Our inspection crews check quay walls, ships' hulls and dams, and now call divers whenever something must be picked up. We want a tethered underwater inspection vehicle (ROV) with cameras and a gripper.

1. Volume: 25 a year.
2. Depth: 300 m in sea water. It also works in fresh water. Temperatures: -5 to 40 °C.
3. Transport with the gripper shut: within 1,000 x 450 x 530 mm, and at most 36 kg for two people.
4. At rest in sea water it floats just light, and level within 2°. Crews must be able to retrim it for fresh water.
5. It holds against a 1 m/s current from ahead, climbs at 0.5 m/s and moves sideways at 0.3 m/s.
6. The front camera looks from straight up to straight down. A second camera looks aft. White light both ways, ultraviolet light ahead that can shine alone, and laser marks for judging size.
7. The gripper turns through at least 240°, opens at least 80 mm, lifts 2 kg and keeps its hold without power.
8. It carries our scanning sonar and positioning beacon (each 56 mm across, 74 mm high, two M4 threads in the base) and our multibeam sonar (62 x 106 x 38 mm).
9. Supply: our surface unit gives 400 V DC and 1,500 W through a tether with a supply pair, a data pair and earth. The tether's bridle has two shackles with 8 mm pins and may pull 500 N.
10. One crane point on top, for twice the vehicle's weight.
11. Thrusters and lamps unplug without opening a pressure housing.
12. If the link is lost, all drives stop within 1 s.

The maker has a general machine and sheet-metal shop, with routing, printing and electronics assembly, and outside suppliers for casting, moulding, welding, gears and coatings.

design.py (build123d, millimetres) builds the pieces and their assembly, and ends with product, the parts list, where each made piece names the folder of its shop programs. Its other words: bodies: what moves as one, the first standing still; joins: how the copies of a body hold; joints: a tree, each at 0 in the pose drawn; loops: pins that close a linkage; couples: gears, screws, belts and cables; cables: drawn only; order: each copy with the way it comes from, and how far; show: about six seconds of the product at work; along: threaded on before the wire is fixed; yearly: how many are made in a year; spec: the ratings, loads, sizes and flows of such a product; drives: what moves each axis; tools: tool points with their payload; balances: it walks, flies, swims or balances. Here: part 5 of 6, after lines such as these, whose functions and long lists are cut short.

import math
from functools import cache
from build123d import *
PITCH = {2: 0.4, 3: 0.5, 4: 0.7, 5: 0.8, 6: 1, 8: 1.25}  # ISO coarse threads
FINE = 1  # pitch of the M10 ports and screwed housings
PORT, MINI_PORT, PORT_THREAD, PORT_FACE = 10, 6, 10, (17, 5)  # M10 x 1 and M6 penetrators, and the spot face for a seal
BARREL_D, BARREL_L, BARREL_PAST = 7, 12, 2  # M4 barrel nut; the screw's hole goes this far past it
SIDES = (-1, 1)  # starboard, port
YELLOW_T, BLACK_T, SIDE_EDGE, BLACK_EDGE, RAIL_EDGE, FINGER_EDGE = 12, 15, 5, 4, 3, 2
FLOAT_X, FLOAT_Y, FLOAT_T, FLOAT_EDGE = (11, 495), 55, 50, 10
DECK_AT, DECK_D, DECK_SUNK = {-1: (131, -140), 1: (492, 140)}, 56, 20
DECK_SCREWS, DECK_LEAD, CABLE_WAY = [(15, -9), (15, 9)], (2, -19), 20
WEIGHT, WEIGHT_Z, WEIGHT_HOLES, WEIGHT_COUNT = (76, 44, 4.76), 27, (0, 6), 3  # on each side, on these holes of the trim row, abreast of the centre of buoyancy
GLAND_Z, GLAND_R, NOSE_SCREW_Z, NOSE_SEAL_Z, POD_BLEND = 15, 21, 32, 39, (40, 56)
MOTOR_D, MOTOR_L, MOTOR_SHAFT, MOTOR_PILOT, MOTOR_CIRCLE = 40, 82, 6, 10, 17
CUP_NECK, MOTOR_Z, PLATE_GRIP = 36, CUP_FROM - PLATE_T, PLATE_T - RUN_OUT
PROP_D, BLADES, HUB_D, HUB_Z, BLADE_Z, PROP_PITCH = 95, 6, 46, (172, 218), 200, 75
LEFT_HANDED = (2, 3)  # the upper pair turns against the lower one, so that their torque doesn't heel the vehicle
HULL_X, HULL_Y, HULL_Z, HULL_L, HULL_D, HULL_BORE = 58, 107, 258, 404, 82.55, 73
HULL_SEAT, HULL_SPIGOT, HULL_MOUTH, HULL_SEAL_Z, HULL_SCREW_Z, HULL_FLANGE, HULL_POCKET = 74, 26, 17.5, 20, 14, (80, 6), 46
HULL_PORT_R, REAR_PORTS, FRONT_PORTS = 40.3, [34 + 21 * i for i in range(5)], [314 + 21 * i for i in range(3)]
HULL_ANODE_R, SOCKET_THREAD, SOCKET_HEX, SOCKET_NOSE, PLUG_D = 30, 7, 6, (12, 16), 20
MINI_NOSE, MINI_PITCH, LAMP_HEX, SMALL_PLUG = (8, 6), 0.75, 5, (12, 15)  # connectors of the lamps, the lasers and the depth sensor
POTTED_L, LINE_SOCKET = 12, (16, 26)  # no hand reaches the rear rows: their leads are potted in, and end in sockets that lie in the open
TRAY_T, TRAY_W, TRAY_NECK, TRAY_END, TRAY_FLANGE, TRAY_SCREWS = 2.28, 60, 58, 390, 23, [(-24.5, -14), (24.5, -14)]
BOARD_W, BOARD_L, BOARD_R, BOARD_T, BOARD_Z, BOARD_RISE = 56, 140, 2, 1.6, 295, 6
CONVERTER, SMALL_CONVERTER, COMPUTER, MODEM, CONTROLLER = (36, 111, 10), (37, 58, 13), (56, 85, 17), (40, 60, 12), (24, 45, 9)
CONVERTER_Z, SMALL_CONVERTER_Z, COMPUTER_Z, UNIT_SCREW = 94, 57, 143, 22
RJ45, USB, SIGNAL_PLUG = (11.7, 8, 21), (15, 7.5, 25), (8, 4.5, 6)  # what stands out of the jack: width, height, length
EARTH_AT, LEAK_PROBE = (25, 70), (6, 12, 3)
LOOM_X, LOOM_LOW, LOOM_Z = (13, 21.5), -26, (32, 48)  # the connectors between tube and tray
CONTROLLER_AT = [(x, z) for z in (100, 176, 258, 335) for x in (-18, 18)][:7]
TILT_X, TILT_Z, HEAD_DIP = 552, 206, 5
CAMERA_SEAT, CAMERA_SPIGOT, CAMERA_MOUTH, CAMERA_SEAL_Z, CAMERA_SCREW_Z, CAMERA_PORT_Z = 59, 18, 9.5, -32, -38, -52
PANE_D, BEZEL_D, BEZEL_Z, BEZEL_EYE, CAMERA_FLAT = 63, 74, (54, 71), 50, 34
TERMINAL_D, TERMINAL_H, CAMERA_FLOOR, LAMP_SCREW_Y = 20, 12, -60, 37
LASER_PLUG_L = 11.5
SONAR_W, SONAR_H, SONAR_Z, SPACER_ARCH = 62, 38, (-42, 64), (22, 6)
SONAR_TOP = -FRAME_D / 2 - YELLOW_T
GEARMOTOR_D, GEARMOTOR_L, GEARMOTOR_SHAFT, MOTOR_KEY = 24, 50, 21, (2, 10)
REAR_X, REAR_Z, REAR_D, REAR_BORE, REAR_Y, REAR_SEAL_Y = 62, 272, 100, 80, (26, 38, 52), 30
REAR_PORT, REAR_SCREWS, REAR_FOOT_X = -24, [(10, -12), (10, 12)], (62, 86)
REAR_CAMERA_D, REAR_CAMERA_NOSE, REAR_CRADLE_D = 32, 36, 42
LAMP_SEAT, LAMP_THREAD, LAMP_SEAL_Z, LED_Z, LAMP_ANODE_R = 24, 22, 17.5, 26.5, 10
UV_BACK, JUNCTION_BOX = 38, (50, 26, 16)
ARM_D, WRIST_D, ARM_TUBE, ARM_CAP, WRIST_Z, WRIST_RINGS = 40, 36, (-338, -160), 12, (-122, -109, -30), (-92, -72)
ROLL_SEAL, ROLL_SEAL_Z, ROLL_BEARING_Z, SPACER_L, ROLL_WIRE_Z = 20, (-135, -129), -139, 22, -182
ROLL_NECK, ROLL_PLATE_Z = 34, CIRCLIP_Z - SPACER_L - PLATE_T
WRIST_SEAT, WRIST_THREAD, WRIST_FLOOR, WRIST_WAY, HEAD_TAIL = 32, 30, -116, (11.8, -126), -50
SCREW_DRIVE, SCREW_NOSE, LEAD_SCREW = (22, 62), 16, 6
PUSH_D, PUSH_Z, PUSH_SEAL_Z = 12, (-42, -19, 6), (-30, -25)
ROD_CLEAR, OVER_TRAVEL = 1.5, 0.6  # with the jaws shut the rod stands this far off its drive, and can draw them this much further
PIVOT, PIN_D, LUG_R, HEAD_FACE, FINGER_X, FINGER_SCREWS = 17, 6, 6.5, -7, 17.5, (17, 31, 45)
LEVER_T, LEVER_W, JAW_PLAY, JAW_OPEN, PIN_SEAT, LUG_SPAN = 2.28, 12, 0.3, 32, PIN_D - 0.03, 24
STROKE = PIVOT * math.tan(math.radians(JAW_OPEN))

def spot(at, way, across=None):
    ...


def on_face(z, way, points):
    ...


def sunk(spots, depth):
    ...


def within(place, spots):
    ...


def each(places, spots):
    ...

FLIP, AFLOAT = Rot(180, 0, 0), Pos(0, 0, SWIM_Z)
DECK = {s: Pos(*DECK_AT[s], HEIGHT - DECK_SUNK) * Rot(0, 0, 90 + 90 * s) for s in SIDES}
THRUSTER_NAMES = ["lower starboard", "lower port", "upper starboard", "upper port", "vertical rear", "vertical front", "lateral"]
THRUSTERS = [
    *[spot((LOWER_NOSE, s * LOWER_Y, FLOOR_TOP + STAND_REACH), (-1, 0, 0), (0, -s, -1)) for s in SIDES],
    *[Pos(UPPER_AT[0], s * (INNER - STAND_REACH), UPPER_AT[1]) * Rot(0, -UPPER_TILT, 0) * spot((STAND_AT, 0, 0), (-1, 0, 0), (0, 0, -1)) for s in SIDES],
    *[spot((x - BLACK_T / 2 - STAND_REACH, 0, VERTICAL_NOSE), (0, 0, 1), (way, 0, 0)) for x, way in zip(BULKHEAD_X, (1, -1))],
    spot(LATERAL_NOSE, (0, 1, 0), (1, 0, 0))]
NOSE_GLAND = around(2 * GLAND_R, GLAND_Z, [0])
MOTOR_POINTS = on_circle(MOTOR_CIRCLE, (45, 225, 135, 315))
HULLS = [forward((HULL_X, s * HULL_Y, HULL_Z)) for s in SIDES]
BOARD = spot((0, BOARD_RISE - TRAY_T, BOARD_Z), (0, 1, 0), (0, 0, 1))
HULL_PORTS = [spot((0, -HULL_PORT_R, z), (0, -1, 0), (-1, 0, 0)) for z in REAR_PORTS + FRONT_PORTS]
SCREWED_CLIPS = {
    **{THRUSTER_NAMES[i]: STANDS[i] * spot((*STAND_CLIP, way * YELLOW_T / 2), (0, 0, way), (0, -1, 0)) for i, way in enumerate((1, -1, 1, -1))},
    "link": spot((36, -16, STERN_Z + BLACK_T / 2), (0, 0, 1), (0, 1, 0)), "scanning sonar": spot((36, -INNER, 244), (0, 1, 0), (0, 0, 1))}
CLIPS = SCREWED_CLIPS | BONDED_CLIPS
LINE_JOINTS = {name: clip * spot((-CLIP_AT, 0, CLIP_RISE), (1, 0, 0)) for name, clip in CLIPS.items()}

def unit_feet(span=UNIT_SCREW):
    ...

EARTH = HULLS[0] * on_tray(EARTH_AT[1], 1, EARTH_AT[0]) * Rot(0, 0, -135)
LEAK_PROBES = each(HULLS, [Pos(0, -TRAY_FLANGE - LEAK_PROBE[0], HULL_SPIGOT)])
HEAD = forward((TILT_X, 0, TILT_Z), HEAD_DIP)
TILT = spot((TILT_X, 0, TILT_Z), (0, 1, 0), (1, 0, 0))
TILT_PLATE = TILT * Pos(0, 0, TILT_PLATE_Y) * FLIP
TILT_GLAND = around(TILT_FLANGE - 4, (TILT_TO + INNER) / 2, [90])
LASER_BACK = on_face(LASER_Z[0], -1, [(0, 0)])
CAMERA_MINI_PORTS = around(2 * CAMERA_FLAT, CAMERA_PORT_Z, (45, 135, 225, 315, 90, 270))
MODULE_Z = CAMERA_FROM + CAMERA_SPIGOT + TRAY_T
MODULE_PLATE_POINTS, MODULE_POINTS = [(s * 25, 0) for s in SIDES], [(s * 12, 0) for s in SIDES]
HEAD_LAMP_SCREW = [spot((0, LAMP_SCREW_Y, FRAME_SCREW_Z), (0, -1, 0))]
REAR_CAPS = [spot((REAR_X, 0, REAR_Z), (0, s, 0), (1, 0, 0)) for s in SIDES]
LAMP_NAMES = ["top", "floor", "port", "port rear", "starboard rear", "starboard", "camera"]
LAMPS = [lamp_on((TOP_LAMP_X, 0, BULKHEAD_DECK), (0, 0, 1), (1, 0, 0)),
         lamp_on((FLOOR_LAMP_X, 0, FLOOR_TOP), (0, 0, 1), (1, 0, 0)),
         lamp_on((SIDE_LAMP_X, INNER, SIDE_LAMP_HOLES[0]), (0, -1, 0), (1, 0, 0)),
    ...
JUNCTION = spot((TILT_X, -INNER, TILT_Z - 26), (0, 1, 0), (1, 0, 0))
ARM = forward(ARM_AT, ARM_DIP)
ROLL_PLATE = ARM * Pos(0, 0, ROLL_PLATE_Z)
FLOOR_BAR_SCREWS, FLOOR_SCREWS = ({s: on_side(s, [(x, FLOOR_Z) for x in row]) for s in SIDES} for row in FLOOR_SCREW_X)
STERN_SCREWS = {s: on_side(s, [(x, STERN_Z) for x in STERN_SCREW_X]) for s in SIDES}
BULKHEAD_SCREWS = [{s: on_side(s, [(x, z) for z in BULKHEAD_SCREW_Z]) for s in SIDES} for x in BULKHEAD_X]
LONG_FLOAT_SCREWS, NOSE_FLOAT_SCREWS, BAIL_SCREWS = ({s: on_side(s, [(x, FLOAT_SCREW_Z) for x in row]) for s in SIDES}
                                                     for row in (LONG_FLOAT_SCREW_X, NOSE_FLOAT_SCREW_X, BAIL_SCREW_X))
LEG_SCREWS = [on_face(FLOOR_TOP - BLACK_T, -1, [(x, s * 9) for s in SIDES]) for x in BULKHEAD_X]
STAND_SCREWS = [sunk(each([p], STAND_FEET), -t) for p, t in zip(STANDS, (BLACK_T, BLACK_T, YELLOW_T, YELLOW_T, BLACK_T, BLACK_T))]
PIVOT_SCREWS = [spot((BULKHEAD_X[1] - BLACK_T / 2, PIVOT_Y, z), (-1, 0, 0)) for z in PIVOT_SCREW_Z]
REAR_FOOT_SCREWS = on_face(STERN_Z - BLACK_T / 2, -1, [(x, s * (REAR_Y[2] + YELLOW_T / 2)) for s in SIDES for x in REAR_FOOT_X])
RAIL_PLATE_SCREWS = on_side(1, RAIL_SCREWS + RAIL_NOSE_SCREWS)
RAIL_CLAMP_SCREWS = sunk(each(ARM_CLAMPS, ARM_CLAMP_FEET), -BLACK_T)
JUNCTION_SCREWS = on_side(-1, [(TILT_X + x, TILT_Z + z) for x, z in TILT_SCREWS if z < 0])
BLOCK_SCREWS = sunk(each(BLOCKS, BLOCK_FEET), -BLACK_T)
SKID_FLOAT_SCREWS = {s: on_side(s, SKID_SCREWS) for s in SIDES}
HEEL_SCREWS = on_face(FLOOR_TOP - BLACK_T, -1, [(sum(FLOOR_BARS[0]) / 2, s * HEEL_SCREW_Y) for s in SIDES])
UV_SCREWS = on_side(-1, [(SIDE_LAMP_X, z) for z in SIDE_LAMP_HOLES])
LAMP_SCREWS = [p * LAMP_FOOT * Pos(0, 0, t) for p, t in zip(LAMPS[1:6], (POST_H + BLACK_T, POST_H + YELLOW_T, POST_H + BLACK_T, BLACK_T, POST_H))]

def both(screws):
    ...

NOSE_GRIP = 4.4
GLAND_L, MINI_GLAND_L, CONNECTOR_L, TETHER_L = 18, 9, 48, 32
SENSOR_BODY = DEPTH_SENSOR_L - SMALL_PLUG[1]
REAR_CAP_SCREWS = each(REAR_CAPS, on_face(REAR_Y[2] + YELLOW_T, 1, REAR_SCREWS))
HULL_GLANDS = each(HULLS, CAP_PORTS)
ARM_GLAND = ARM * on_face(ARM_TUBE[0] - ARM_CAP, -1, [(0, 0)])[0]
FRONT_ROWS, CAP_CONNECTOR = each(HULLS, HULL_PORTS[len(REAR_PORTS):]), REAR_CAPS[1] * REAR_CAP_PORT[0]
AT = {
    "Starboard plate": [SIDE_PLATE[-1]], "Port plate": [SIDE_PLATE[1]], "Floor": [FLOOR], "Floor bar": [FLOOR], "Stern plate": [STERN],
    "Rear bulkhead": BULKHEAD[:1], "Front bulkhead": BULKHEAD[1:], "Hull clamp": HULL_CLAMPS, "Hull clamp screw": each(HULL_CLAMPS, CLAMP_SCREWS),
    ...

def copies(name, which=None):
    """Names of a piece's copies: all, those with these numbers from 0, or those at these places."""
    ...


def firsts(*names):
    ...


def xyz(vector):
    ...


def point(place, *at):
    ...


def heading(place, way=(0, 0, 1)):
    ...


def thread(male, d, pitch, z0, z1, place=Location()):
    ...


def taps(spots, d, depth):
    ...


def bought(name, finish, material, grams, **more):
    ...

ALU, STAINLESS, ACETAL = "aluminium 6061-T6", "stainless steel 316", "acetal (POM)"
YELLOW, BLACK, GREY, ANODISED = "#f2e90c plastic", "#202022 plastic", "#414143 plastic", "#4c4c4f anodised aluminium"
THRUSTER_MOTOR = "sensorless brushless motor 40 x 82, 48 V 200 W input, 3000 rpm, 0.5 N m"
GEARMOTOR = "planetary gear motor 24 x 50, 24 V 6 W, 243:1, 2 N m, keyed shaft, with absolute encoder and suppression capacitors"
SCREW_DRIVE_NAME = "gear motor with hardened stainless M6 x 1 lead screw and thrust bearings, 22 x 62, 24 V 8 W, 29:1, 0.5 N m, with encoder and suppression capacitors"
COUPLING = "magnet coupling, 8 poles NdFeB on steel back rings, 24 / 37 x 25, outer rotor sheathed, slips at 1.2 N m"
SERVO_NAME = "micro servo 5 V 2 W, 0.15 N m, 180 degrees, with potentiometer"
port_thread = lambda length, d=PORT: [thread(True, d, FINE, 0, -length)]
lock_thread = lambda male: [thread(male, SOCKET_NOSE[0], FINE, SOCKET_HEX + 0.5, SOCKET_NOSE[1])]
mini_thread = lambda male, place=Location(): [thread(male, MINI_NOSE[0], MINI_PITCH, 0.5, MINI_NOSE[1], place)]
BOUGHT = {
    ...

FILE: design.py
    "Anode": bought("sacrificial zinc anode washer 14 x 4.3 x 3", "zinc", "zinc", 3),
    "Small anode": bought("sacrificial zinc anode washer 8 x 3.2 x 4", "zinc", "zinc", 1.2),
    "Barrel nut": bought("barrel nut M4, 7 x 12, A4", "stainless steel", STAINLESS, 3, threads=[thread(False, 4, PITCH[4], -BARREL_D / 2, BARREL_D / 2)]),
    "Tether eye": bought("plain bush 10 x 14 x 15, A4", "stainless steel", STAINLESS, 9),
    "Thruster motor": bought(THRUSTER_MOTOR, "black paint", "steel", 400, threads=taps(on_face(0, 1, MOTOR_POINTS), 3, 7)),
    "Thruster motor shaft": bought(THRUSTER_MOTOR, "steel", "steel", 60),
    "Inner magnet": bought(COUPLING, "nickel", "steel", 56),
    "Outer magnet": bought(COUPLING, "black plastic", STAINLESS, 80),
    "Gearmotor": bought(GEARMOTOR, "steel", "steel", 95, threads=taps(on_face(0, 1, MOTOR_POINTS), 3, 7)), "Gearmotor shaft": bought(GEARMOTOR, "stainless steel", "stainless steel 303", 30),
    "Screw drive": bought(SCREW_DRIVE_NAME, "steel", "steel", 115, threads=[thread(True, SCREW_NOSE, FINE, HEAD_TAIL, HEAD_TAIL + NOSE_GRIP)]),
    "Lead screw": bought(SCREW_DRIVE_NAME, "stainless steel", "stainless steel 420", 8, threads=[thread(True, LEAD_SCREW, 1, PUSH_Z[0], PUSH_Z[0] + 23)]),  # it runs in PTFE grease
    "Servo": bought(SERVO_NAME, "black plastic", "ABS", 11), "Servo output": bought(SERVO_NAME, "brass", "brass C360", 1),
    "Gland": bought("compression cable gland M10 x 1 with face seal, 300 m", "stainless steel", STAINLESS, 15, threads=port_thread(PORT_THREAD)),
    "Lamp connector": bought("keyed subsea receptacle M6 with face seal and tail, 2 poles 3 A, 300 m", "stainless steel", STAINLESS, 6,
                             threads=port_thread(SOCKET_THREAD, MINI_PORT) + mini_thread(True, Pos(0, 0, LAMP_HEX))),
    "Small plug": bought("keyed subsea plug 12 x 15 with locking sleeve, up to 4 poles 3 A, 300 m", "black rubber", "resin", 2, threads=mini_thread(False)),
    "Laser plug": bought("keyed subsea plug 18 x 11 with locking sleeve, 2 poles 3 A, 300 m", "black paint", "resin", 4, threads=mini_thread(False)),
    "Mini gland": bought("potted cable penetrator M6 with face seal, 300 m", "stainless steel", STAINLESS, 4, threads=port_thread(6, MINI_PORT)),
    "Hull connector": bought("keyed subsea receptacle M10 x 1 with tail, up to 16 poles, power pins 10 A, earthed shell", "black paint", STAINLESS, 18,
                             threads=port_thread(SOCKET_THREAD) + lock_thread(True)),
    "Cap connector": bought("keyed subsea receptacle M10 x 1 long with tail, up to 16 poles, power pins 10 A", "black paint", STAINLESS, 19, threads=port_thread(PORT_THREAD) + lock_thread(True)),
    "Straight plug": bought("keyed subsea plug with locking sleeve, up to 16 poles, power pins 10 A", "black rubber", "resin", 20, threads=lock_thread(False)),
    "Line socket": bought("keyed in-line subsea socket, moulded on its lead, up to 16 poles, power pins 10 A", "black rubber", "resin", 9, threads=lock_thread(True)),
    "Socket clip": bought("snap-in conduit clip 16 mm", "black plastic", "PA6", 1.5),
    "Hull gland": bought("potted cable penetrator M10 x 1 with face seal and earthed shell, 300 m", "black paint", STAINLESS, 13, threads=port_thread(SOCKET_THREAD)),
    "Loom connector": bought("keyed latching loom connector, plug and socket, 12 power pins 10 A or 40 signal pins", "black plastic", "PBT-GF30", 6),
    "Terminal block": bought("terminal block, 14 ways 24 V 3 A", "green plastic", "PBT-GF30", 6),
    "Tether connector": bought("keyed subsea tether connector M10 x 1, 6 poles 600 V 10 A: supply pair, data pair, earth that mates first, one spare", "black rubber", STAINLESS, 55,
                               threads=port_thread(PORT_THREAD)),
    "Blank plug": bought("blanking plug M10 x 1 with face seal", "stainless steel", STAINLESS, 12, threads=port_thread(PORT_THREAD)),
    "Vent plug": bought("sealing screw M5 x 8 with O-ring, A4", "black paint", STAINLESS, 2, threads=[thread(True, 5, PITCH[5], 0, -8)]),
    "Main converter": bought("isolated DC converter 400 V to 48 V 1500 W with input fuse", "aluminium", ALU, 150, threads=taps(unit_feet(2 * UNIT_SCREW), 3, 6)),
    "Auxiliary converter": bought("DC converter 48 V to 24 V 300 W", "aluminium", ALU, 75, threads=taps(unit_feet(), 3, 6)),
    "Video computer": bought("single-board video computer 5 V 8 W in a heat-sink case, with two USB, two Ethernet and two RS-485 ports and a UART", "black paint", ALU, 110,
                             threads=taps(unit_feet(), 3, 6)),
    "Tether modem": bought("power-line Ethernet modem 24 V 3 W", "blue plastic", "ABS", 30),
    "Ethernet plug": bought("latching RJ45 plug", "blue plastic", "PC", 2), "USB plug": bought("USB type A plug", "black plastic", "PVC", 4),
    "Signal plug": bought("latching wire-to-board plug, 4 poles 2 A", "white plastic", "PA6", 0.3),
    "Heat gasket": bought("self-adhesive graphite-over-foam heat gasket 10 x 3.2 with a sliding skin, 278 long", "black plastic", "foam", 3, flexible=True),
    "Motor controller": bought("reversing sensorless motor controller 60 V 12 A", "blue plastic", ALU, 22),
    "Leak probe": bought("leak probe, sponge-tipped, 3.3 V", "blue plastic", "ABS", 0.5),
    "Depth sensor": bought("depth and temperature sensor 40 bar, 5 V, M10 x 1 stud, with 4-pole receptacle", "stainless steel", STAINLESS, 48,
                           threads=port_thread(BLACK_T - 1) + mini_thread(True, Pos(0, 0, SENSOR_BODY))),
    "Front camera": bought("USB zoom camera 1080p 5 V 2 W", "#8d88b8 plastic", "ABS", 110, threads=taps(on_face(MODULE_Z, -1, MODULE_POINTS), 3, 6)),
    "Rear camera": bought("USB camera 1080p, 2.1 mm lens, 5 V 1 W", "black plastic", "ABS", 45),
    "Laser": bought("subsea laser pointer 5 mW, 5 V, 300 m, with 2-pole receptacle", "black paint", ALU, 41, threads=mini_thread(True, LASER_BACK[0])),
    "LED": bought("LED module 18 mm with driver, 24 V 20 W 1400 lm", "white plastic", ALU, 2),
    "UV lamp": bought("subsea ultraviolet lamp 24 V 10 W, 300 m, with 2-pole receptacle", "#606062 paint", ALU, 100, threads=mini_thread(True, FLIP * Pos(0, 0, UV_BACK))),
    "Lamp junction": bought("potted six-way cable junction for two circuits, 24 V 8 A", "black plastic", "resin", 32, threads=taps(within(JUNCTION, sunk(JUNCTION_SCREWS, YELLOW_T)), 4, 10)),
    "Multibeam sonar": bought("compact multibeam sonar 24 V 5 W, Ethernet, 300 m", GREY, ALU, 390),
    "Multibeam array": bought("compact multibeam sonar 24 V 5 W, Ethernet, 300 m", "#123a9c plastic", "resin", 10),
    "Scanning sonar": bought("scanning sonar 56 mm, 24 V 4 W, 750 m", BLACK, ALU, 270, threads=taps(on_face(0, -1, DECK_SCREWS), 4, 11)),
    "Scanning sonar boot": bought("scanning sonar 56 mm, 24 V 4 W, 750 m", "#1430b4 plastic", "resin", 55),
    "Beacon": bought("acoustic positioning beacon 56 mm, 24 V 3.5 W, 750 m", BLACK, ALU, 190, threads=taps(on_face(0, -1, DECK_SCREWS), 4, 11)),
    "Beacon transducer": bought("acoustic positioning beacon 56 mm, 24 V 3.5 W, 750 m", BLACK, "resin", 50),
}

PROPELLERS = [f"{name} propeller" for name in THRUSTER_NAMES]
span = lambda i, n: range(i * n, (i + 1) * n)


def propeller_copy(i):
    return copies("Left hand propeller" if i in LEFT_HANDED else "Propeller", [THRUSTERS[i]])[0]


def finger_copies(i):
    return copies("Finger", i) + copies("Jaw lever", span(i, 2)) + copies("Finger screw", span(i, 3)) + copies("Lock nut M3", span(i, 3))


def output_copies(i):
    return [c for name in ("Gearmotor shaft", "Motor key", "Drive hub", "Thrust bearing inner ring") for c in copies(name, i)]


def lamp_copies(i):
    return [c for name in ("Lamp body", "Lamp lens", "LED", "Lamp O-ring", "Lamp connector", "Small plug", "Small anode", "Small anode screw") for c in copies(name, i)]


BODIES = {
    "frame": ["Floor-1"],
    **{body: [c for name in ("Thruster motor shaft", "Magnet carrier", "Shaft set screw, thread lock", "Inner magnet", "Outer magnet") for c in copies(name, i)]
       + [propeller_copy(i)] + copies("Bush", span(i, 2)) for i, body in enumerate(PROPELLERS)},
    "camera head": firsts("Camera housing", "Camera cap", "Camera window", "Bezel", "Camera cap O-ring", "Window O-ring", "Module plate", "Front camera", "Mini gland", "Cradle",
                          "Laser frame", "Laser", "Laser plug", "Sonar spacer", "Multibeam sonar", "Multibeam array", "Sonar screw", "Tilt shaft", "Tilt hub", "Hub set screw, thread lock", "Tilt shaft O-ring",
                          "Tilt key", "Pivot bolt", "Pivot nut", "Terminal block", "Long insert M4") + lamp_copies(6) + copies("Gland", 7) + copies("Pod screw", (35, 36)) + copies("Tray screw", (4, 5))
    + copies("Board screw", (8, 9)) + copies("Short frame screw", each([HEAD], HEAD_LAMP_SCREW)) + copies("Cradle screw", range(3)) + copies("Small set screw", range(4)) + copies("Frame set screw")
    + copies("Insert M3", range(4)) + copies("Short insert M4", range(2)) + output_copies(0) + copies("Anode", 9) + copies("Anode screw", 9),
    "rear camera": firsts("Servo output", "Rear cradle", "Rear camera") + copies("Small set screw", 4) + copies("Insert M3", 4),
    "wrist": firsts("Wrist", "Jaw head", "Screw drive", "Circlip", "Spindle O-ring", "Head O-ring", "Upper jaw pin", "Lower jaw pin", "Bearing inner ring", "Inner spacer")
    + copies("Lock nut M4", (0, 1, 4, 5)) + output_copies(1) + copies("Anode", 11) + copies("Anode screw", 11),
    "lead screw": ["Lead screw-1"],
    "push rod": firsts("Push rod", "Rod O-ring", "Push pin") + copies("Lock nut M4", (2, 3)),
    "upper jaw": finger_copies(0) + finger_copies(1),
    "lower jaw": finger_copies(2),
}

TRAYS = ["Power tray-1", "Tray-1"]
JOINS = [
    *[[f"Inner magnet-{i}", f"Magnet carrier-{i}", "glue"] for i in range(1, 8)],
    *[[f"Outer magnet-{i + 1}", propeller_copy(i), "glue"] for i in range(7)],  # potted in epoxy
    *[[bush, propeller_copy(i), "press"] for i in range(7) for bush in copies("Bush", span(i, 2))], ["Pivot bush-1", "Pivot bracket-1", "press"],
    *[[nut, cone, "press"] for nut, cone in zip(copies("Cone nut, thread lock"), copies("Tail cone"))],  # knurled
    *[[band, other, "clamp"] for i, stand_copy in enumerate(firsts("Thruster stand", "Lateral stand")) for band in copies("Band clamp", span(i, 2)) for other in (f"Pod-{i + 1}", stand_copy)],
    *[[clamp, f"Hull tube-{i % 2 + 1}", "clamp"] for i, clamp in enumerate(copies("Hull clamp"))],

    *[[insert, f"{name}-1", "glue"] for name, row in (("Starboard float", LONG_FLOAT_SCREWS[-1]), ("Port float", LONG_FLOAT_SCREWS[1]), ("Starboard nose float", NOSE_FLOAT_SCREWS[-1]),
                                                    ("Port nose float", NOSE_FLOAT_SCREWS[1]), ("Heel float", HEEL_SCREWS)) for insert in copies("Float insert", row)],
    *[[insert, f"Skid float-{i + 1}", "glue"] for i, s in enumerate(SIDES) for insert in copies("Float insert", SKID_FLOAT_SCREWS[s])],
    *[[insert, f"Block float-{i // 2 + 1}", "glue"] for i, insert in enumerate(copies("Float insert", BLOCK_SCREWS))],
    ["Guard hoop-1", "Starboard float-1", "glue"], ["Guard hoop-2", "Port nose float-1", "glue"], ["UV lamp-1", "UV lamp bracket-1", "glue"],
    *[[other, "Bail-1", "weld"] for other in firsts("Bail tie", "Bail foot", "Bail stay")],  # TIG
    *[[slab, "Port float-1", "glue"] for slab in copies("Trim float")], ["Keel float-1", "Stern float-1", "glue"],
    *[[post, TRAYS[i // 4], "press"] for i, post in enumerate(copies("Standoff"))],  # self-clinching
    *[[controller, TRAYS[0], "glue"] for controller in copies("Motor controller")], ["Tether modem-1", TRAYS[1], "glue"],  # heat-conducting adhesive
    *[[socket, TRAYS[i // 2], "glue"] for i, socket in enumerate(copies("Loom connector"))], ["Terminal block-1", "Camera cap-1", "glue"],
    *[[gasket, TRAYS[0], "glue"] for gasket in copies("Heat gasket")],
    *[[clip, socket, "clamp"] for clip, socket in zip(copies("Socket clip"), copies("Line socket"))], ["Socket clip-7", "Heel float-1", "glue"], ["Socket clip-8", "Trim float-2", "glue"],
    *[[plug_copy, "Video computer-1", "glue"] for plug_copy in firsts("Ethernet plug", "USB plug", "Signal plug")],
    *[[f"LED-{i}", f"Lamp body-{i}", "glue"] for i in range(1, 8)],  # heat-conducting adhesive
    ["Cradle-1", "Camera housing-1", "clamp"], ["Gripper clamp-1", "Gripper tube-1", "clamp"], ["Gripper clamp-2", "Roll housing-1", "clamp"],
    ["Thrust bearing inner ring-1", "Tilt shaft-1", "press"], ["Thrust bearing inner ring-2", "Wrist-1", "press"], ["Bearing inner ring-1", "Wrist-1", "press"],
    *[[f"Drive hub-{i}", f"Gearmotor shaft-{i}", "glue"] for i in (1, 2)],  # retaining compound, beside the key
    *[[insert, "Laser frame-1", "press"] for insert in copies("Insert M3", range(4)) + copies("Short insert M4", range(2)) + copies("Long insert M4")],  # heat-set
    *[[insert, "UV lamp bracket-1", "press"] for insert in copies("Short insert M4", (2, 3))], ["Insert M3-5", "Rear cradle-1", "press"],  # heat-set
    ["Servo output-1", "Rear cradle-1", "glue"],
    *[[f"Leak probe-{i}", f"Hull rear cap-{i}", "glue"] for i in (1, 2)], *[[eye, "Stern plate-1", "press"] for eye in copies("Tether eye")], ["Tilt bush-1", "Tilt housing-1", "press"],
    ["Upper jaw pin-1", "Jaw head-1", "press"], ["Lower jaw pin-1", "Jaw head-1", "press"], ["Push pin-1", "Push rod-1", "press"],
]


def joint(name, on, moves, place, way=(0, 0, 1), at=(0, 0, 0), kind="hinge", **more):
    return {"name": name, "type": kind, "on": on, "moves": moves, "at": point(AFLOAT * place, *at), "axis": heading(place, way), **more}


OPEN_TURNS, TIGHT_TURNS = round(360 * STROKE / PITCH[LEAD_SCREW]) - 2, round(360 * OVER_TRAVEL / PITCH[LEAD_SCREW])
JAW_TIGHT = math.ceil(10 * math.degrees(math.atan(OVER_TRAVEL / PIVOT))) / 10  # the lower finger passes between the upper ones
JOINTS = [
    *[joint(body, "frame", body, place, at=(0, 0, BLADE_Z)) for body, place in zip(PROPELLERS, THRUSTERS)],
    joint("front tilt", "frame", "camera head", TILT, range=[-90 - HEAD_DIP, 90 - HEAD_DIP]),
    joint("rear tilt", "frame", "rear camera", REAR_CAPS[1], range=[-90, 90]),
    joint("roll", "frame", "wrist", ARM, at=(0, 0, WRIST_Z[0]), range=[-135, 135]),
    joint("grip", "wrist", "push rod", ARM, at=(0, 0, PUSH_Z[1]), kind="slide", range=[-OVER_TRAVEL, round(STROKE, 2)]),
    joint("lead screw", "wrist", "lead screw", ARM, at=(0, 0, PUSH_Z[0]), range=[-OPEN_TURNS, TIGHT_TURNS]),
    joint("upper jaw", "wrist", "upper jaw", ARM, (-1, 0, 0), (0, PIVOT, 0), range=[-JAW_TIGHT, JAW_OPEN]),
    joint("lower jaw", "wrist", "lower jaw", ARM, (1, 0, 0), (0, -PIVOT, 0), range=[-JAW_TIGHT, JAW_OPEN]),
]


def put(name, which=None, way=(0, 0, 1), travel=60, with_it=(), **more):
    """Steps that bring copies in from this way in their own coordinates; those that come from one side go in together."""
    sides = {}
    for copy in copies(name, which):
        number = int(copy.rpartition("-")[2])
        sides.setdefault(tuple(heading(AT[name][number - 1], way)), []).extend([copy, *[f"{other}-{number}" for other in with_it]])
    return [{"put": names, "from": list(side), "travel": travel, **more} for side, names in sides.items()]


def singly(name, which=None, **how):
    return [step for i in (range(len(AT[name])) if which is None else which) for step in put(name, i, **how)]


def start(name, which=0, with_it=()):
    return [{"put": [c for n in (name, *with_it) for c in copies(n, which)]}]


def group(name, steps, place=Location(), way=(0, 0, 1), travel=100, path=None):
    """Built aside, then brought in."""
    return [{"group": name, "steps": steps}, {"put": [f"@{name}"], **({"path": path} if path else {"from": heading(place, way), "travel": travel})}]


BACK, DOWN = (0, 0, -1), (0, 0, -1)


def sealed(name, which, seal, seals, way=(0, 0, 1), travel=60):
    return start(name, which) + [step for i in seals for step in put(seal, i, way, travel)]


def anode(i, name="Anode"):
    return put(name, i, travel=20) + put(f"{name} screw", i, travel=20)


def socket_clip(name):
    i = list(CLIPS).index(name)
    return put("Socket clip", i, travel=30) + (put("Clip screw", i, travel=30) if name in SCREWED_CLIPS else [])


def thruster_steps(i):
    place, name = THRUSTERS[i], THRUSTER_NAMES[i]
    return [
        *start("Thruster motor", i, ["Thruster motor shaft"]), *put("Motor plate", i), *put("Motor screw, thread lock", span(i, 2)), *put("Magnet carrier", i),
        *put("Shaft set screw, thread lock", i, travel=20), *put("Inner magnet", i), *group(f"{name} cup", sealed("Magnet cup", i, "Pod O-ring", [2 * i + 1], BACK), place),
        *put("Plate screw, thread lock", span(i, 2), travel=20),
        *put("Pod", i, BACK, 160), *put("Duct", i, travel=100), *put("Pod screw", range(5 * i + 2, 5 * i + 5), travel=20),
        *group(f"{name} nose", sealed("Pod nose", i, "Pod O-ring", [2 * i]) + put("Gland", i, travel=20), place, BACK), *put("Pod screw", (5 * i, 5 * i + 1), travel=20),
        *put("Thrust washer", 2 * i), *put("Axle sleeve", i),
        *group(f"{name} wet rotor", [{"put": [propeller_copy(i)]}] + put("Bush", span(i, 2), BACK) + put("Outer magnet", i, BACK), place), *put("Thrust washer", 2 * i + 1),
        *group(f"{name} cone", start("Tail cone", i) + put("Cone nut, thread lock", i, BACK, 30), place), *anode(i),
        *(put("Guard ring", i - 4) + put("Grille", i - 4) + put("Grille screw", span(i - 4, 3)) if i in (4, 5) else []),
        *(put("Thruster stand", i, (1, 0, 0)) if i < 6 else put("Lateral stand", 0, (1, 0, 0)) + put("Barrel nut", (0, 1), (1, 0, 0), 20)),
        *[{"put": [band], "in_place": "opened"} for band in copies("Band clamp", span(i, 2))], *(socket_clip(name) if name in SCREWED_CLIPS else [])]


def thruster(i, place, way, travel=250):
    return group(f"{THRUSTER_NAMES[i]} thruster", thruster_steps(i), place, way, travel)


def lamp(i, travel=60):
    steps = sealed("Lamp body", i, "Lamp O-ring", [i]) + put("Lamp connector", i) + put("LED", i) + put("Lamp lens", i) + anode(i, "Small anode")
    return group(f"{LAMP_NAMES[i]} lamp", steps, LAMPS[i], (-1, 0, 0), travel)


def hull_steps(i):
    """Receptacles and penetrators go into the empty tube. Their tails are plugged to the loom connectors outside its mouth, before it slides the last 60 onto the cap."""
    if i == 0:
        ports, units = put("Tether connector") + put("Hull gland", 10), put("Main converter") + put("Unit screw", (0, 1))
        on_bench, load = put("Earth lock washer") + put("Earth lug") + put("Earth screw") + put("Earth nut"), put("Motor controller") + put("Power board") + put("Heat gasket", travel=20)
    else:
        ports, units = put("Hull gland", (11, 12)), put("Auxiliary converter") + put("Video computer") + put("Unit screw", range(2, 6))
        on_bench, load = [], put("Tether modem") + put("Control board") + [step for name in ("Ethernet plug", "USB plug", "Signal plug") for step in singly(name, travel=12)]
    return [*sealed("Hull rear cap", i, "Hull O-ring", [i]), *ports, *put("Blank plug", i), *anode(7 + i),
            *put("Heat saddle", i), *put("Saddle screw", span(i, 2), travel=20), *units, *put("Leak probe", i, travel=5),
            *group(f"tray {i + 1}", [{"put": [TRAYS[i]]}] + put("Standoff", span(i, 4), BACK, 20) + on_bench, HULLS[i], travel=180), *put("Tray screw", span(i, 2), travel=20),
            *put("Loom connector", span(i, 2)), *load, *put("Board screw", span(i, 4)),
            *group(f"tube {i + 1}", start("Hull tube", i) + put("Hull gland", span(i, 5)) + put("Hull connector", span(i, 3)), HULLS[i], travel=420),
            *group(f"front cap {i + 1}", sealed("Hull front cap", i, "Hull O-ring", [2 + i]), HULLS[i]), *put("Hull cap screw", [*span(i, 2), *span(2 + i, 2)]), *put("Vent plug", i)]


def gearmotor_steps(i):
    return [*start("Gearmotor", i, ["Gearmotor shaft"]), *put(("Tilt motor plate", "Roll motor plate")[i]), *put("Motor screw, thread lock", range(14 + 4 * i, 18 + 4 * i)),
            *put("Motor key", i, travel=20), *put("Drive hub", i)]


def bearing(name, i, way):
    return put(f"{name} inner ring", i, way, 80, [f"{name} outer ring"])


def finger(i):
    steps = start("Finger", i) + put("Jaw lever", 2 * i, BACK) + put("Jaw lever", 2 * i + 1) + put("Finger screw", span(i, 3)) + put("Lock nut M3", span(i, 3))
    return group(f"finger {i + 1}", steps, ARM, (0, 0, 1) if i == 2 else (0, 1, 0), 150)


def float_steps(name, row, which=0):
    return start(name, which) + put("Float insert", row)


def skid_steps(i):
    row = SKID_FLOAT_SCREWS[SIDES[i]]
    return group(f"skid float {i + 1}", float_steps("Skid float", row, i), way=(0, -SIDES[i], 0)) + put("Bracket screw", row)


def deck_steps(i, name, head):
    return put(name, with_it=[head]) + put("Deck washer", span(i, 2)) + put("Deck screw", span(i, 2))


TILT_DRIVE_STEPS = [
    *start("Tilt housing"), *put("Tilt bush", way=BACK),
    *group("tilt output", sealed("Tilt shaft", 0, "Tilt shaft O-ring", (1, 0), BACK) + bearing("Thrust bearing", 0, (0, 0, 1)), TILT, travel=130),
    *group("tilt motor", gearmotor_steps(0), TILT), *put("Tilt key", travel=20), *anode(10),
    *group("tilt foot", sealed("Tilt foot", 0, "Tilt foot O-ring", [0], BACK) + put("Gland", 8), TILT)]
HEAD_STEPS = [
    *sealed("Camera cap", 0, "Camera cap O-ring", [0]), *put("Terminal block"), *put("Gland", 7), *put("Mini gland"), *anode(9),
    *group("camera module", start("Front camera") + put("Module plate", 0, BACK) + put("Board screw", (8, 9)), HEAD), *put("Tray screw", (4, 5), travel=90),
    *put("Camera housing", travel=120), *put("Pod screw", (35, 36)), *put("Cradle", travel=100), *put("Cradle screw", 0),
    *put("Tilt hub"), *put("Cradle screw", (1, 2)),
    *group("laser frame", start("Laser frame") + put("Insert M3", range(4), travel=15) + put("Short insert M4", range(2), travel=15) + put("Long insert M4", travel=15)
           + lamp(6) + put("Short frame screw", each([HEAD], HEAD_LAMP_SCREW), travel=110), HEAD), *put("Frame set screw"),
    *group("window", sealed("Camera window", 0, "Window O-ring", [0]), HEAD), *put("Bezel"), *put("Laser"), *put("Small set screw", range(4)), *put("Laser plug", travel=12), *put("Small plug", 6, travel=12),
    *put("Sonar spacer", way=BACK), *put("Multibeam sonar", way=(0, -1, 0), with_it=["Multibeam array"]), *put("Sonar screw")]
REAR_CAMERA_STEPS = [
    *sealed("Rear camera cap", 1, "Rear O-ring", [1], BACK), *put("Cap connector"), *put("Servo", way=BACK, with_it=["Servo output"]), *put("Servo screw"),
    *group("rear module", start("Rear cradle") + put("Insert M3", 4) + put("Rear camera", travel=80) + put("Small set screw", 4), REAR_CAPS[0]), *put("Rear camera tube", travel=90),
    *group("rear lid", sealed("Rear camera cap", 0, "Rear O-ring", [0], BACK) + put("Blank plug", 2), REAR_CAPS[0]),
    *put("Rear camera bracket", 0), *put("Rear camera bracket", 1, BACK), *put("Bracket screw", REAR_CAP_SCREWS)]
HAND_STEPS = [
    *sealed("Jaw head", 0, "Head O-ring", [0], BACK), *put("Screw drive", way=BACK, with_it=["Lead screw"]), *group("push rod", sealed("Push rod", 0, "Rod O-ring", (0, 1)), ARM),
    *finger(2), *put("Lower jaw pin"), *finger(0), *finger(1), *put("Upper jaw pin", travel=80), *put("Push pin", travel=80), *put("Lock nut M4"), *anode(11)]
# Nothing is screwed over wires that are fast at both ends: the hand goes on first, with its wires loose through the spindle; they are drawn through the notch
# of the motor plate, and the wrist turns with that plate as it is screwed in; the cap turns round the cable, and its gland is tightened last.
GRIPPER_STEPS = [
    *sealed("Roll housing", 0, "Gripper O-ring", [0], BACK), *group("wrist", sealed("Wrist", 0, "Spindle O-ring", (1, 0), BACK, 80) + group("hand", HAND_STEPS, ARM), ARM),
    *bearing("Thrust bearing", 1, BACK), *put("Inner spacer", way=BACK, travel=80), *put("Bearing spacer", 0, BACK, 80), *bearing("Bearing", 0, BACK), *put("Circlip", way=BACK),
    *put("Bearing spacer", 1, BACK), *group("roll motor", gearmotor_steps(1), ARM, BACK), *put("Gripper tube", way=BACK, travel=110),
    *group("gripper cap", sealed("Gripper cap", 0, "Gripper O-ring", [1]), ARM, BACK), *put("Gland", 9), *anode(7, "Small anode"),
    *put("Gripper clamp", 1, BACK, 260), *put("Key pin", way=BACK), *put("Gripper clamp", 0, BACK, 100), *put("Barrel nut", range(2, 6), (1, 0, 0), 20),
    *put("Gripper rail", way=BACK), *put("Frame screw", RAIL_CLAMP_SCREWS),
    *put("Pinch screw"), *put("Lock nut M3", (9, 10))]
WORLD, ABOVE = Location(), (0, 0, 1)
ORDER = [
    *start("Floor"), *thruster(0, WORLD, ABOVE), *thruster(1, WORLD, ABOVE), *put("Frame screw", STAND_SCREWS[0] + STAND_SCREWS[1]),
    *put("Lamp post", 1, BACK), *lamp(1), *put("Lamp screw", 0),
    *group("rear bulkhead", start("Rear bulkhead") + put("Depth sensor") + thruster(4, WORLD, (-1, 0, 0)) + put("Frame screw", STAND_SCREWS[4]), travel=320),
    *group("front bulkhead", start("Front bulkhead") + put("Pivot bracket", way=(1, 0, 0)) + put("Frame screw", PIVOT_SCREWS) + put("Pivot bush", way=BACK)
           + thruster(5, WORLD, (-1, 0, 0)) + put("Frame screw", STAND_SCREWS[5]) + thruster(6, WORLD, (-1, 0, 0)) + put("Lateral stand screw")
           + put("Lamp stud", way=BACK) + put("Lamp post", 0, BACK) + lamp(0), travel=320),
    *put("Frame screw", LEG_SCREWS[0] + LEG_SCREWS[1]),
    *group("starboard side", start("Starboard plate") + put("Lamp junction") + put("Bracket screw", JUNCTION_SCREWS)
           + group("UV lamp", start("UV lamp bracket") + put("Short insert M4", (2, 3)) + put("UV lamp") + lamp(5) + put("Short frame screw", LAMP_SCREWS[4:]), WORLD, (0, 1, 0))
           + put("Short frame screw", UV_SCREWS) + skid_steps(0), WORLD, (0, -1, 0)),
    *group("port side", start("Port plate") + group("tilt drive", TILT_DRIVE_STEPS, WORLD, (0, -1, 0)) + put("Tilt drive screw") + put("Lamp post", 2, BACK) + lamp(2)
           + put("Lamp screw", 1) + skid_steps(1), WORLD, (0, 1, 0), 160),
    *put("Frame screw", both(FLOOR_SCREWS) + both(BULKHEAD_SCREWS[0]) + both(BULKHEAD_SCREWS[1])),
    *group("rear lamps", start("Floor bar") + put("Lamp post", 3, BACK) + lamp(3) + put("Lamp screw", 2) + lamp(4) + put("Bracket screw", LAMP_SCREWS[3:4])
           + group("heel float", float_steps("Heel float", HEEL_SCREWS) + socket_clip("vertical rear")) + put("Frame screw", HEEL_SCREWS), WORLD, (-1, 0, 0), 140),
    *put("Frame screw", both(FLOOR_BAR_SCREWS)), *put("Ground foot"), *put("Foot screw", travel=80),
    *[step for i in (2, 3) for step in group(f"{THRUSTER_NAMES[i]} thruster", thruster_steps(i), path=[[0, 0, 8], [-280, 0, 0]])], *put("Frame screw", STAND_SCREWS[2] + STAND_SCREWS[3]),
    *[step for i in range(3) for step in group(f"block {i + 1}", float_steps("Block float", BLOCK_SCREWS[2 * i:2 * i + 2], i), WORLD, (1, 0, 0) if i == 2 else ABOVE, 140)],
    *put("Frame screw", BLOCK_SCREWS, travel=30),
    *group("stern", start("Stern plate") + put("Tether eye") + socket_clip("link") + group("rear camera", REAR_CAMERA_STEPS) + put("Frame screw", REAR_FOOT_SCREWS)
           + put("Stern float", way=DOWN) + put("Deck washer", (4, 5), travel=40) + put("Deck screw", (4, 5), travel=70) + put("Keel float", way=(0, -1, 0)), travel=340),
    *put("Frame screw", both(STERN_SCREWS)), *socket_clip("scanning sonar"),
    *group("gripper", GRIPPER_STEPS, path=[[0, 0, 14], [330, 0, 0]]), *put("Frame screw", RAIL_PLATE_SCREWS),
    *group("camera head", HEAD_STEPS, path=[[0, -24, 0], [200, 0, 0]]), *put("Hub set screw, thread lock", travel=20),
    {"put": ["Pivot nut-1"], "from": [1, 0, 0], "travel": 120}, *put("Pivot bolt", travel=70),
    *group("power hull", hull_steps(0), travel=200), *group("control hull", hull_steps(1), travel=200), *put("Hull clamp", way=(0, 1, 0)), *put("Hull clamp screw"),
    *put("Lifting bar", way=BACK, travel=240),
    *group("starboard nose", float_steps("Starboard nose float", NOSE_FLOAT_SCREWS[-1]), travel=170), *group("port nose", float_steps("Port nose float", NOSE_FLOAT_SCREWS[1]), travel=170),
    *group("starboard float", float_steps("Starboard float", LONG_FLOAT_SCREWS[-1]) + deck_steps(0, "Scanning sonar", "Scanning sonar boot")),
    *group("port float", float_steps("Port float", LONG_FLOAT_SCREWS[1]) + put("Trim float", way=(0, -1, 0)) + deck_steps(1, "Beacon", "Beacon transducer"), travel=150),
    *put("Bracket screw", both(LONG_FLOAT_SCREWS) + both(NOSE_FLOAT_SCREWS)), *put("Guard hoop", travel=100),
    *group("bail", start("Bail") + put("Bail tie", way=DOWN) + put("Bail foot", 0) + put("Bail foot", 1, BACK) + put("Bail stay", way=(0, -1, 0))),
    *put("Short frame screw", both(BAIL_SCREWS)), *put("Stay screw", travel=70),
    *put("Weight screw"), *[step for i in range(2 * WEIGHT_COUNT) for step in put("Trim weight", i, (0, 0, SIDES[i // WEIGHT_COUNT]), 30)], *put("Weight nut", travel=20),
    # Every wet lead is plugged last, on the built vehicle
    *socket_clip("beacon"), *singly("Line socket", travel=30), *singly("Straight plug", range(3), travel=12),
    *[{"put": [plug_copy], "path": [[0, 0, -12], [0, 120, -120]]} for plug_copy in copies("Straight plug", (3, 4))], *singly("Straight plug", range(5, len(AT["Straight plug"])), travel=12),
    {"put": ["Small plug-2"], "path": [[-10, 0, 0], [-230, -230, 230]]}, *singly("Small plug", (0, 2, 3, 4, 5, 7, 8), travel=10)]

# Cables

def outlet(place, tip=0, *inside):
    """Where a cable comes out, along the spot's Z, and the corners that it has passed inside its unit."""
    return place * Pos(0, 0, tip), [Vector(c) for c in inside]


def laid(body, d, corners):
    """Points and directions along a line whose corners are bent to a little over three diameters."""
    corners = [Vector(c) + AFLOAT.position for c in corners]
    ways = [(b - a).normalized() for a, b in zip(corners, corners[1:])]
    points = [(corners[0], ways[0])]
    for corner, a, b in zip(corners[1:], ways, ways[1:]):
        tangent = 3.2 * d * math.tan(math.radians(a.get_angle(b) / 2))
        points += [(corner - a * tangent, a), (corner + b * tangent, b)] * (tangent > 0.3)
    points.append((corners[-1], ways[-1]))
    return [[body, xyz(p), xyz(way)] for i, (p, way) in enumerate(points) if i == 0 or (p - points[i - 1][0]).length > 0.5]


def lead(d, start, first, corners, last, end, body="frame", more=(), finish="black rubber"):
    """A cable that runs straight out of both ends for a way, and round the corners between them; the ties that hold it there are left out"""
    (a, inside_a), (b, inside_b) = start, end
    line = [*inside_a, a.position, point(a, 0, 0, first), *corners, point(b, 0, 0, last), b.position, *inside_b[::-1]]
    return {"d": d, "finish": finish, "through": laid(body, d, line) + list(more)}


def plug(hull, port):
    """Where a lead leaves a hull: five penetrators in the rear row, then three plugs in the front row."""
    return outlet(HULLS[hull] * HULL_PORTS[port], POTTED_L if port < len(REAR_PORTS) else CONNECTOR_L)


def pins(hull, port):
    return outlet(HULLS[hull] * HULL_PORTS[port] * FLIP, SOCKET_THREAD)


def cap_pins(i):
    place = HULL_GLANDS[i] * FLIP
    return outlet(place, PORT_THREAD, *[point(place, 0, 0, SOCKET_THREAD)] * (i > 0))


def cap_gland(i):
    return outlet(HULL_GLANDS[i], POTTED_L)


def line_socket(name):
    return outlet(LINE_JOINTS[name] * FLIP, LINE_SOCKET[1])


def line_plug(name):
    return outlet(LINE_JOINTS[name], CONNECTOR_L)


def loom(hull, side, way):
    """One of the nine ways by which the tray's loom enters a loom connector."""
    row, column = divmod(way, 3)
    return outlet(HULLS[hull] * Pos(side * (sum(LOOM_X) / 2 + 2.7 * (column - 1)), -TRAY_T - 2 - 2.7 * row, LOOM_Z[1]))


def tail(hull, port, d=3):
    """A port's tail runs forward and then back to its loom connector: this loop is the slack for sliding the tube on."""
    side = SIDES[port in TAIL_PORTS[1]]
    z, (x, y) = (REAR_PORTS + FRONT_PORTS)[port], TAIL_LANES[TAIL_PORTS[side > 0].index(port)]
    turn, rise = min(z + TAIL_LOOP, HULL_L - HULL_SPIGOT - 2), 10
    corners = [point(HULLS[hull], *p) for p in ((0, SOCKET_THREAD - HULL_PORT_R + rise, turn), (side * x, y, turn))]
    return lead(d, pins(hull, port), rise, corners, 1, outlet(HULLS[hull] * Pos(side * x, y, LOOM_Z[1])))


def on_board(hull, x, y):
    return outlet(HULLS[hull] * BOARD * Pos(x, y, BOARD_T))


def on_unit(name, i, size, way, across=0):
    """On the forward (1) or aft (-1) end of a boxed unit."""
    return outlet(AT[name][i] * spot((way * size[1] / 2, across, size[2] / 2), (way, 0, 0)))


def controller(i, way, across=0):
    return on_unit("Motor controller", i, CONTROLLER, way, across)


def bus(i, way):
    """A controller's two bus plugs, on its lid."""
    return outlet(AT["Motor controller"][i] * Pos(way * 4, math.copysign(9, CONTROLLER_AT[i][0]), CONTROLLER[2]))


def computer(name, i):
    """One of the plugs in the video computer."""
    return outlet(AT[name][i], {"Ethernet plug": RJ45, "USB plug": USB, "Signal plug": SIGNAL_PLUG}[name][2])


def probe(i):
    return outlet(LEAK_PROBES[i], LEAK_PROBE[2])


def motor(i):
    return outlet(THRUSTERS[i] * NOSE_GLAND[0], GLAND_L, *[point(THRUSTERS[i], 0, 0, z) for z in (MOTOR_Z - MOTOR_L, GLAND_Z)])


def small_plug(i):
    """Those of the seven lamps, the ultraviolet lamp and the depth sensor."""
    return outlet(AT["Small plug"][i], SMALL_PLUG[1])


def led_tail(i, side, d=1.4):
    """Feed and return, side by side in the lamp's bore."""
    place = LAMPS[i] * Pos(0, side * (d + 0.1) / 2)
    return lead(d, outlet(place, SOCKET_THREAD), 5, [], 5, outlet(place * Pos(0, 0, LED_Z) * FLIP), "camera head" if LAMP_NAMES[i] == "camera" else "frame")


def laser(i):
    return outlet(AT["Laser plug"][i], LASER_PLUG_L)


def deck(side):
    place = DECK[side] * on_face(0, -1, [DECK_LEAD])[0]
    return outlet(place, FLOAT_T - DECK_SUNK, place.position) if side > 0 else outlet(place)


def junction(way, across):
    """On its aft (-1) or forward (1) end, or on its lid (0)."""
    length, _, height = JUNCTION_BOX
    return outlet(JUNCTION * (spot((way * length / 2, across, height / 2), (way, 0, 0)) if way else Pos(across, 0, height)))


def mini_gland(i):
    """Its lead starts at the terminal block."""
    place = HEAD * CAMERA_MINI_PORTS[i]
    return outlet(place, MINI_GLAND_L, point(place, 0, 0, TERMINAL_D / 2 - CAMERA_FLAT))


def round_pivot(body, *angles):
    """Slack loop round the pivot bolt, between the lasers and the nose float."""
    return [[body, point(AFLOAT * TILT * Rot(0, 0, a), LOOP_R, 0, LOOP_Y), heading(TILT * Rot(0, 0, a), (0, -1, 0))] for a in angles]


def round_spindle(body, *stations):
    """Slack coil round the wrist's spindle, as (angle, z)."""
    return [[body, point(AFLOAT * ARM * Rot(0, 0, a), 10.3, 0, z), heading(ARM * Rot(0, 0, a), (0, 1, -0.05))] for a, z in stations]


TAIL_PORTS, TAIL_LANES, TAIL_LOOP = ((5, 4, 2, 0), (7, 6, 3, 1)), [(19.4, -23.4), (19.1, -20), (18.2, -16.6), (16.8, -13.4)], 29
EARTH_LUG = outlet(EARTH * spot((10, 0, 1.9), (1, 0, 0)))
LOOP_R, LOOP_Y = 26, -68
LOOP_FOOT = outlet(TILT * spot((-LOOP_R, LOOP_R, LOOP_Y), (-1, 0, 0)))
HEAD_LOOP = round_pivot("frame", 90, 30) + round_pivot("camera head", -60) + laid("camera head", 5, [
    point(HEAD, LOOP_Y, LOOP_R, -8), point(HEAD, LOOP_Y, LOOP_R, -30), point(HEAD, LOOP_Y, 0, CAMERA_PORT_Z - 1), point(HEAD, -TERMINAL_D / 2, 0, CAMERA_PORT_Z - 1)])


def jaw_wire(side, d=1.2):
    k = side * (d + 0.1) / 2
    coil = [(a, ROLL_WIRE_Z - 3.3 * a / 360 - k) for a in range(90, 1000, 90)]
    return {"d": d, "finish": "black rubber", "through": [
        *laid("wrist", d, [point(ARM, *p) for p in ((-k, 0, HEAD_TAIL - SCREW_DRIVE[1]), (-k, 0, ROLL_WIRE_Z - k), (10, 0, ROLL_WIRE_Z - k), (10, 5, ROLL_WIRE_Z - k))]),
        *round_spindle("wrist", coil[0]), *round_spindle("frame", *coil[1:]),
        *laid("frame", d, [point(ARM, *p) for p in ((9, -6, ROLL_WIRE_Z - 10 - k), (11.3, -k, ROLL_WIRE_Z - 11.5 - k), (11.5, -k, ROLL_PLATE_Z + 7), (13.4, -k, ROLL_PLATE_Z),
                                                    (13.4, -k, ROLL_PLATE_Z - GEARMOTOR_L - 9), (0, -5 * k, ARM_TUBE[0] - ARM_CAP + PORT_THREAD))])]}


def rear_wire(side, d=1.2):
    k = side * (d + 0.1) / 2
    x, y = REAR_PORT - 1.5 + k, (REAR_CRADLE_D / 2 + REAR_Y[0]) / 2 + k
    return {"d": d, "finish": "black rubber", "through": [
        *laid("frame", d, [point(REAR_CAPS[1], *p) for p in ((x, 3 * k, REAR_Y[2] - PORT_THREAD), (x, 0, y), (-31, -19, y), (-15, -33, y), (4, -36, y))]),
        *laid("rear camera", d, [point(REAR_CAPS[1], *p) for p in ((30, -20, y), (32 + k, 0, y), (32 + k, 0, -6 * k), (22, 0, -6 * k))])]}


# Rails
#   400 V 4 A: surface unit, tether connector, main converter. The stop button on the surface console opens this supply, which stops every drive;
#   so does the console's insulation monitor. The tether's earth core bonds the power hull at the tray's stud, and the tube through its penetrators' shells.
#   48 V 31 A: main converter, power board; a 7 A fuse for each thruster's controller and one for the link to the control hull.
#   The controller shares out the thrust, so that the sum stays under the converter's 1500 W.
#   24 V 12 A: auxiliary converter, control board. From it the board makes 5 V 4 A for the video computer and the cameras, which take 2.2 A, 5 V 2 A and 3.3 V 0.3 A.
#   Each feed into the water has its own fuse there, so that a flooded lead stops nothing else: white lamps 1.5, 2.5 and 5 A, the ultraviolet lamp, each sonar,
#   the beacon and the servo 1 A, lasers 0.5 A, depth sensor 0.25 A, encoders 0.125 A.
# Data
#   Cameras by USB, multibeam sonar by Ethernet, scanning sonar and beacon by an RS-485 port each: all to the video computer.
#   The controller's RS-485 bus runs through the link to the motor controllers alone. It stops all drives when the surface is silent for half a second.
# Drives and inputs
#   Thrusters, 4.2 A, 7.5 A at peak for under a second: a 12 A controller each; three phases of 1 mm2 through a 10 A plug.
#   Front tilt, roll and grip, 0.3 A: a DRV8871 bridge each, limited to 0.4 A, encoders to the controller; tilt drive cable, and gripper cable with the jaw's coil.
#   Rear tilt: servo on 5 V and a timer output; rear camera cable. Gearing holds the tilts, roll and jaws, so no brakes; saddles, caps and the power tray's wings cool, so no fans.
#   Depth sensor and compass: I2C. Head, rear and front lamps, 0.8 A each and dimmed to a tenth in air, ultraviolet lamp and lasers: five switches on the control board.
#   The ultraviolet lamp has its own two cores through the link and the lamp junction, so that it shines with the white lamps off.
#   A leak probe in each hull: an input of the controller. Before a dive each hull is tried under vacuum, at the blank plug in its rear cap.
# A tray draws out aft with its cap: after 60 mm the loom connectors stand outside the tube, and the tails of its ports are unplugged from them.
CABLES = [
    # In the water
    lead(5, plug(0, 5), 7, [(390, -98, 139), (386, -143, 138)], 9, motor(6)),  # lateral thruster
    lead(5, plug(0, 6), 22, [(343, -36, 152)], 20, motor(5)),  # vertical front thruster
    lead(5, plug(0, 4), 22, [(212, -59, 203), (244, -50, 157), (255, -56, 69)], 13, line_socket("lower starboard")),  # to the lower starboard thruster
    lead(5, line_plug("lower starboard"), 6, [(381, -46, 28)], 5, motor(0)),  # lower starboard thruster
    lead(5, plug(0, 3), 19, [(189, -73, 195), (204, -58, 196), (245, -26, 159), (260, 59, 44)], 12, line_socket("lower port")),  # to the lower port thruster
    lead(5, line_plug("lower port"), 6, [(381, 46, 28)], 5, motor(1)),  # lower port thruster
    lead(5, plug(0, 2), 23, [(140, -58, 201), (132, -39, 163), (90, -26, 48)], 2, line_socket("vertical rear")),  # to the vertical rear thruster
    lead(5, line_plug("vertical rear"), 7, [(218, -38, 43), (223, -23, 61)], 16, motor(4)),  # vertical rear thruster
    lead(5, plug(0, 1), 20, [(105, -166, 185)], 20, line_socket("upper starboard")),  # to the upper starboard thruster
    lead(5, line_plug("upper starboard"), 11, [(228, -158, 114), (242, -141, 90)], 5, motor(2)),  # upper starboard thruster
    lead(5, plug(0, 0), 21, [(103, -64, 196), (105, 64, 196), (104, 113, 184), (104, 151, 164)], 14, line_socket("upper port")),  # to the upper port thruster
    lead(5, line_plug("upper port"), 11, [(228, 158, 114), (242, 141, 90)], 5, motor(3)),  # upper port thruster
    lead(5, cap_gland(2), 16, [(24, -80, 239)], 5, line_socket("link")),  # link, from the power hull
    lead(5, line_plug("link"), 5, [(24, 80, 239)], 16, cap_gland(4)),  # link, to the control hull
    lead(5, plug(0, 7), 10, [(438, -106, 145)], 66, junction(-1, 6)),  # lamp junction
    lead(5, plug(1, 5), 20, [(387, 37, 162), (438, -6, 191)], 49, LOOP_FOOT, more=HEAD_LOOP),  # camera head
    lead(5, plug(1, 7), 18, [(477, 182, 114)], 29, outlet(TILT * TILT_GLAND[0], GLAND_L, point(TILT_PLATE, 0, 0, -GEARMOTOR_L), point(TILT * TILT_GLAND[0], 0, 0, -13))),  # tilt drive
    lead(5, plug(1, 6), 4, [], 20, outlet(ARM_GLAND, GLAND_L, point(ROLL_PLATE, 0, 0, -GEARMOTOR_L))),  # gripper
    lead(4, plug(1, 4), 15, [(206, 89, 196), (238, 70, 202), (284, 146, 198)], 7, line_socket("beacon")),  # to the beacon
    lead(4, line_plug("beacon"), 3, [(463, 165, 187), (476, 162, 240)], 2, deck(1)),  # beacon
    lead(4, plug(1, 3), 15, [(188, 85, 197), (239, 52, 210), (286, 18, 233)], 22, small_plug(8)),  # depth sensor
    lead(4, plug(1, 2), 14, [(126, 59, 196), (106, -54, 209), (85, -87, 210), (51, -137, 210)], 13, line_socket("scanning sonar")),  # to the scanning sonar
    lead(4, line_plug("scanning sonar"), 9, [(55, -163, 314)], 13, deck(-1)),  # scanning sonar
    lead(4, plug(1, 0), 23, [(82, 128, 197), (50, 139, 231), (40, 127, 256)], 5, outlet(CAP_CONNECTOR, CONNECTOR_L)),  # rear camera
    lead(3, plug(1, 1), 11, [(129, 60, 200), (130, 39, 186), (130, -15, 145), (129, -139, 50)], 9, small_plug(4)),  # starboard rear lamp
    lead(3, cap_gland(5), 21, [(57, 142, 214), (87, 159, 185), (104, 166, 140), (123, 163, 75)], 12, small_plug(3)),  # port rear lamp

    lead(3, junction(-1, -6), 60, [(443, -160, 196), (443, -66, 224), (430, -59, 298)], 14, small_plug(0)),  # top lamp
    lead(3, junction(0, -16), 62, [(470, -106, 128), (466, -24, 122)], 26, small_plug(1)),  # floor lamp
    lead(3, junction(0, -4), 66, [(472, -102, 130), (466, 110, 130), (560, 150, 150)], 20, small_plug(2)),  # port lamp
    lead(3, junction(1, 7), 10, [], 24, small_plug(5)),  # starboard lamp
    lead(3, junction(0, 8), 14, [], 2, small_plug(7)),  # ultraviolet lamp
    # On the camera head
    lead(3, mini_gland(0), 8, [], 3, laser(0), "camera head"),  # laser 1
    lead(3, mini_gland(1), 8, [], 10, laser(1), "camera head"),  # laser 2
    lead(3, mini_gland(2), 9, [(527, -33, 157)], 5, laser(2), "camera head"),  # laser 3
    lead(3, mini_gland(3), 8, [(519, 34, 157)], 4, laser(3), "camera head"),  # laser 4
    lead(3, mini_gland(4), 10, [], 4, small_plug(6), "camera head"),  # camera lamp
    lead(3, mini_gland(5), 13, [(504, -21, 158), (515, -13, 170)], 8, outlet(HEAD * spot((0, SONAR_TOP, SONAR_Z[0] + 14), (0, 1, 0))), "camera head"),  # multibeam sonar
    lead(3, outlet(HEAD * Pos(0, 6, CAMERA_FLOOR + TERMINAL_H)), 6, [], 6, outlet(HEAD * Pos(0, 13, MODULE_Z) * FLIP), "camera head"),  # USB of the camera
    # In the lamps
    *[led_tail(i, side) for i in range(len(LAMPS)) for side in SIDES],
    # In both hulls
    *[tail(hull, port) for hull in range(2) for port in range(len(HULL_PORTS))],
    # In the power hull
    lead(3, cap_pins(0), 1, [], 1, on_unit("Main converter", 0, CONVERTER, -1)),  # tether, 400 V
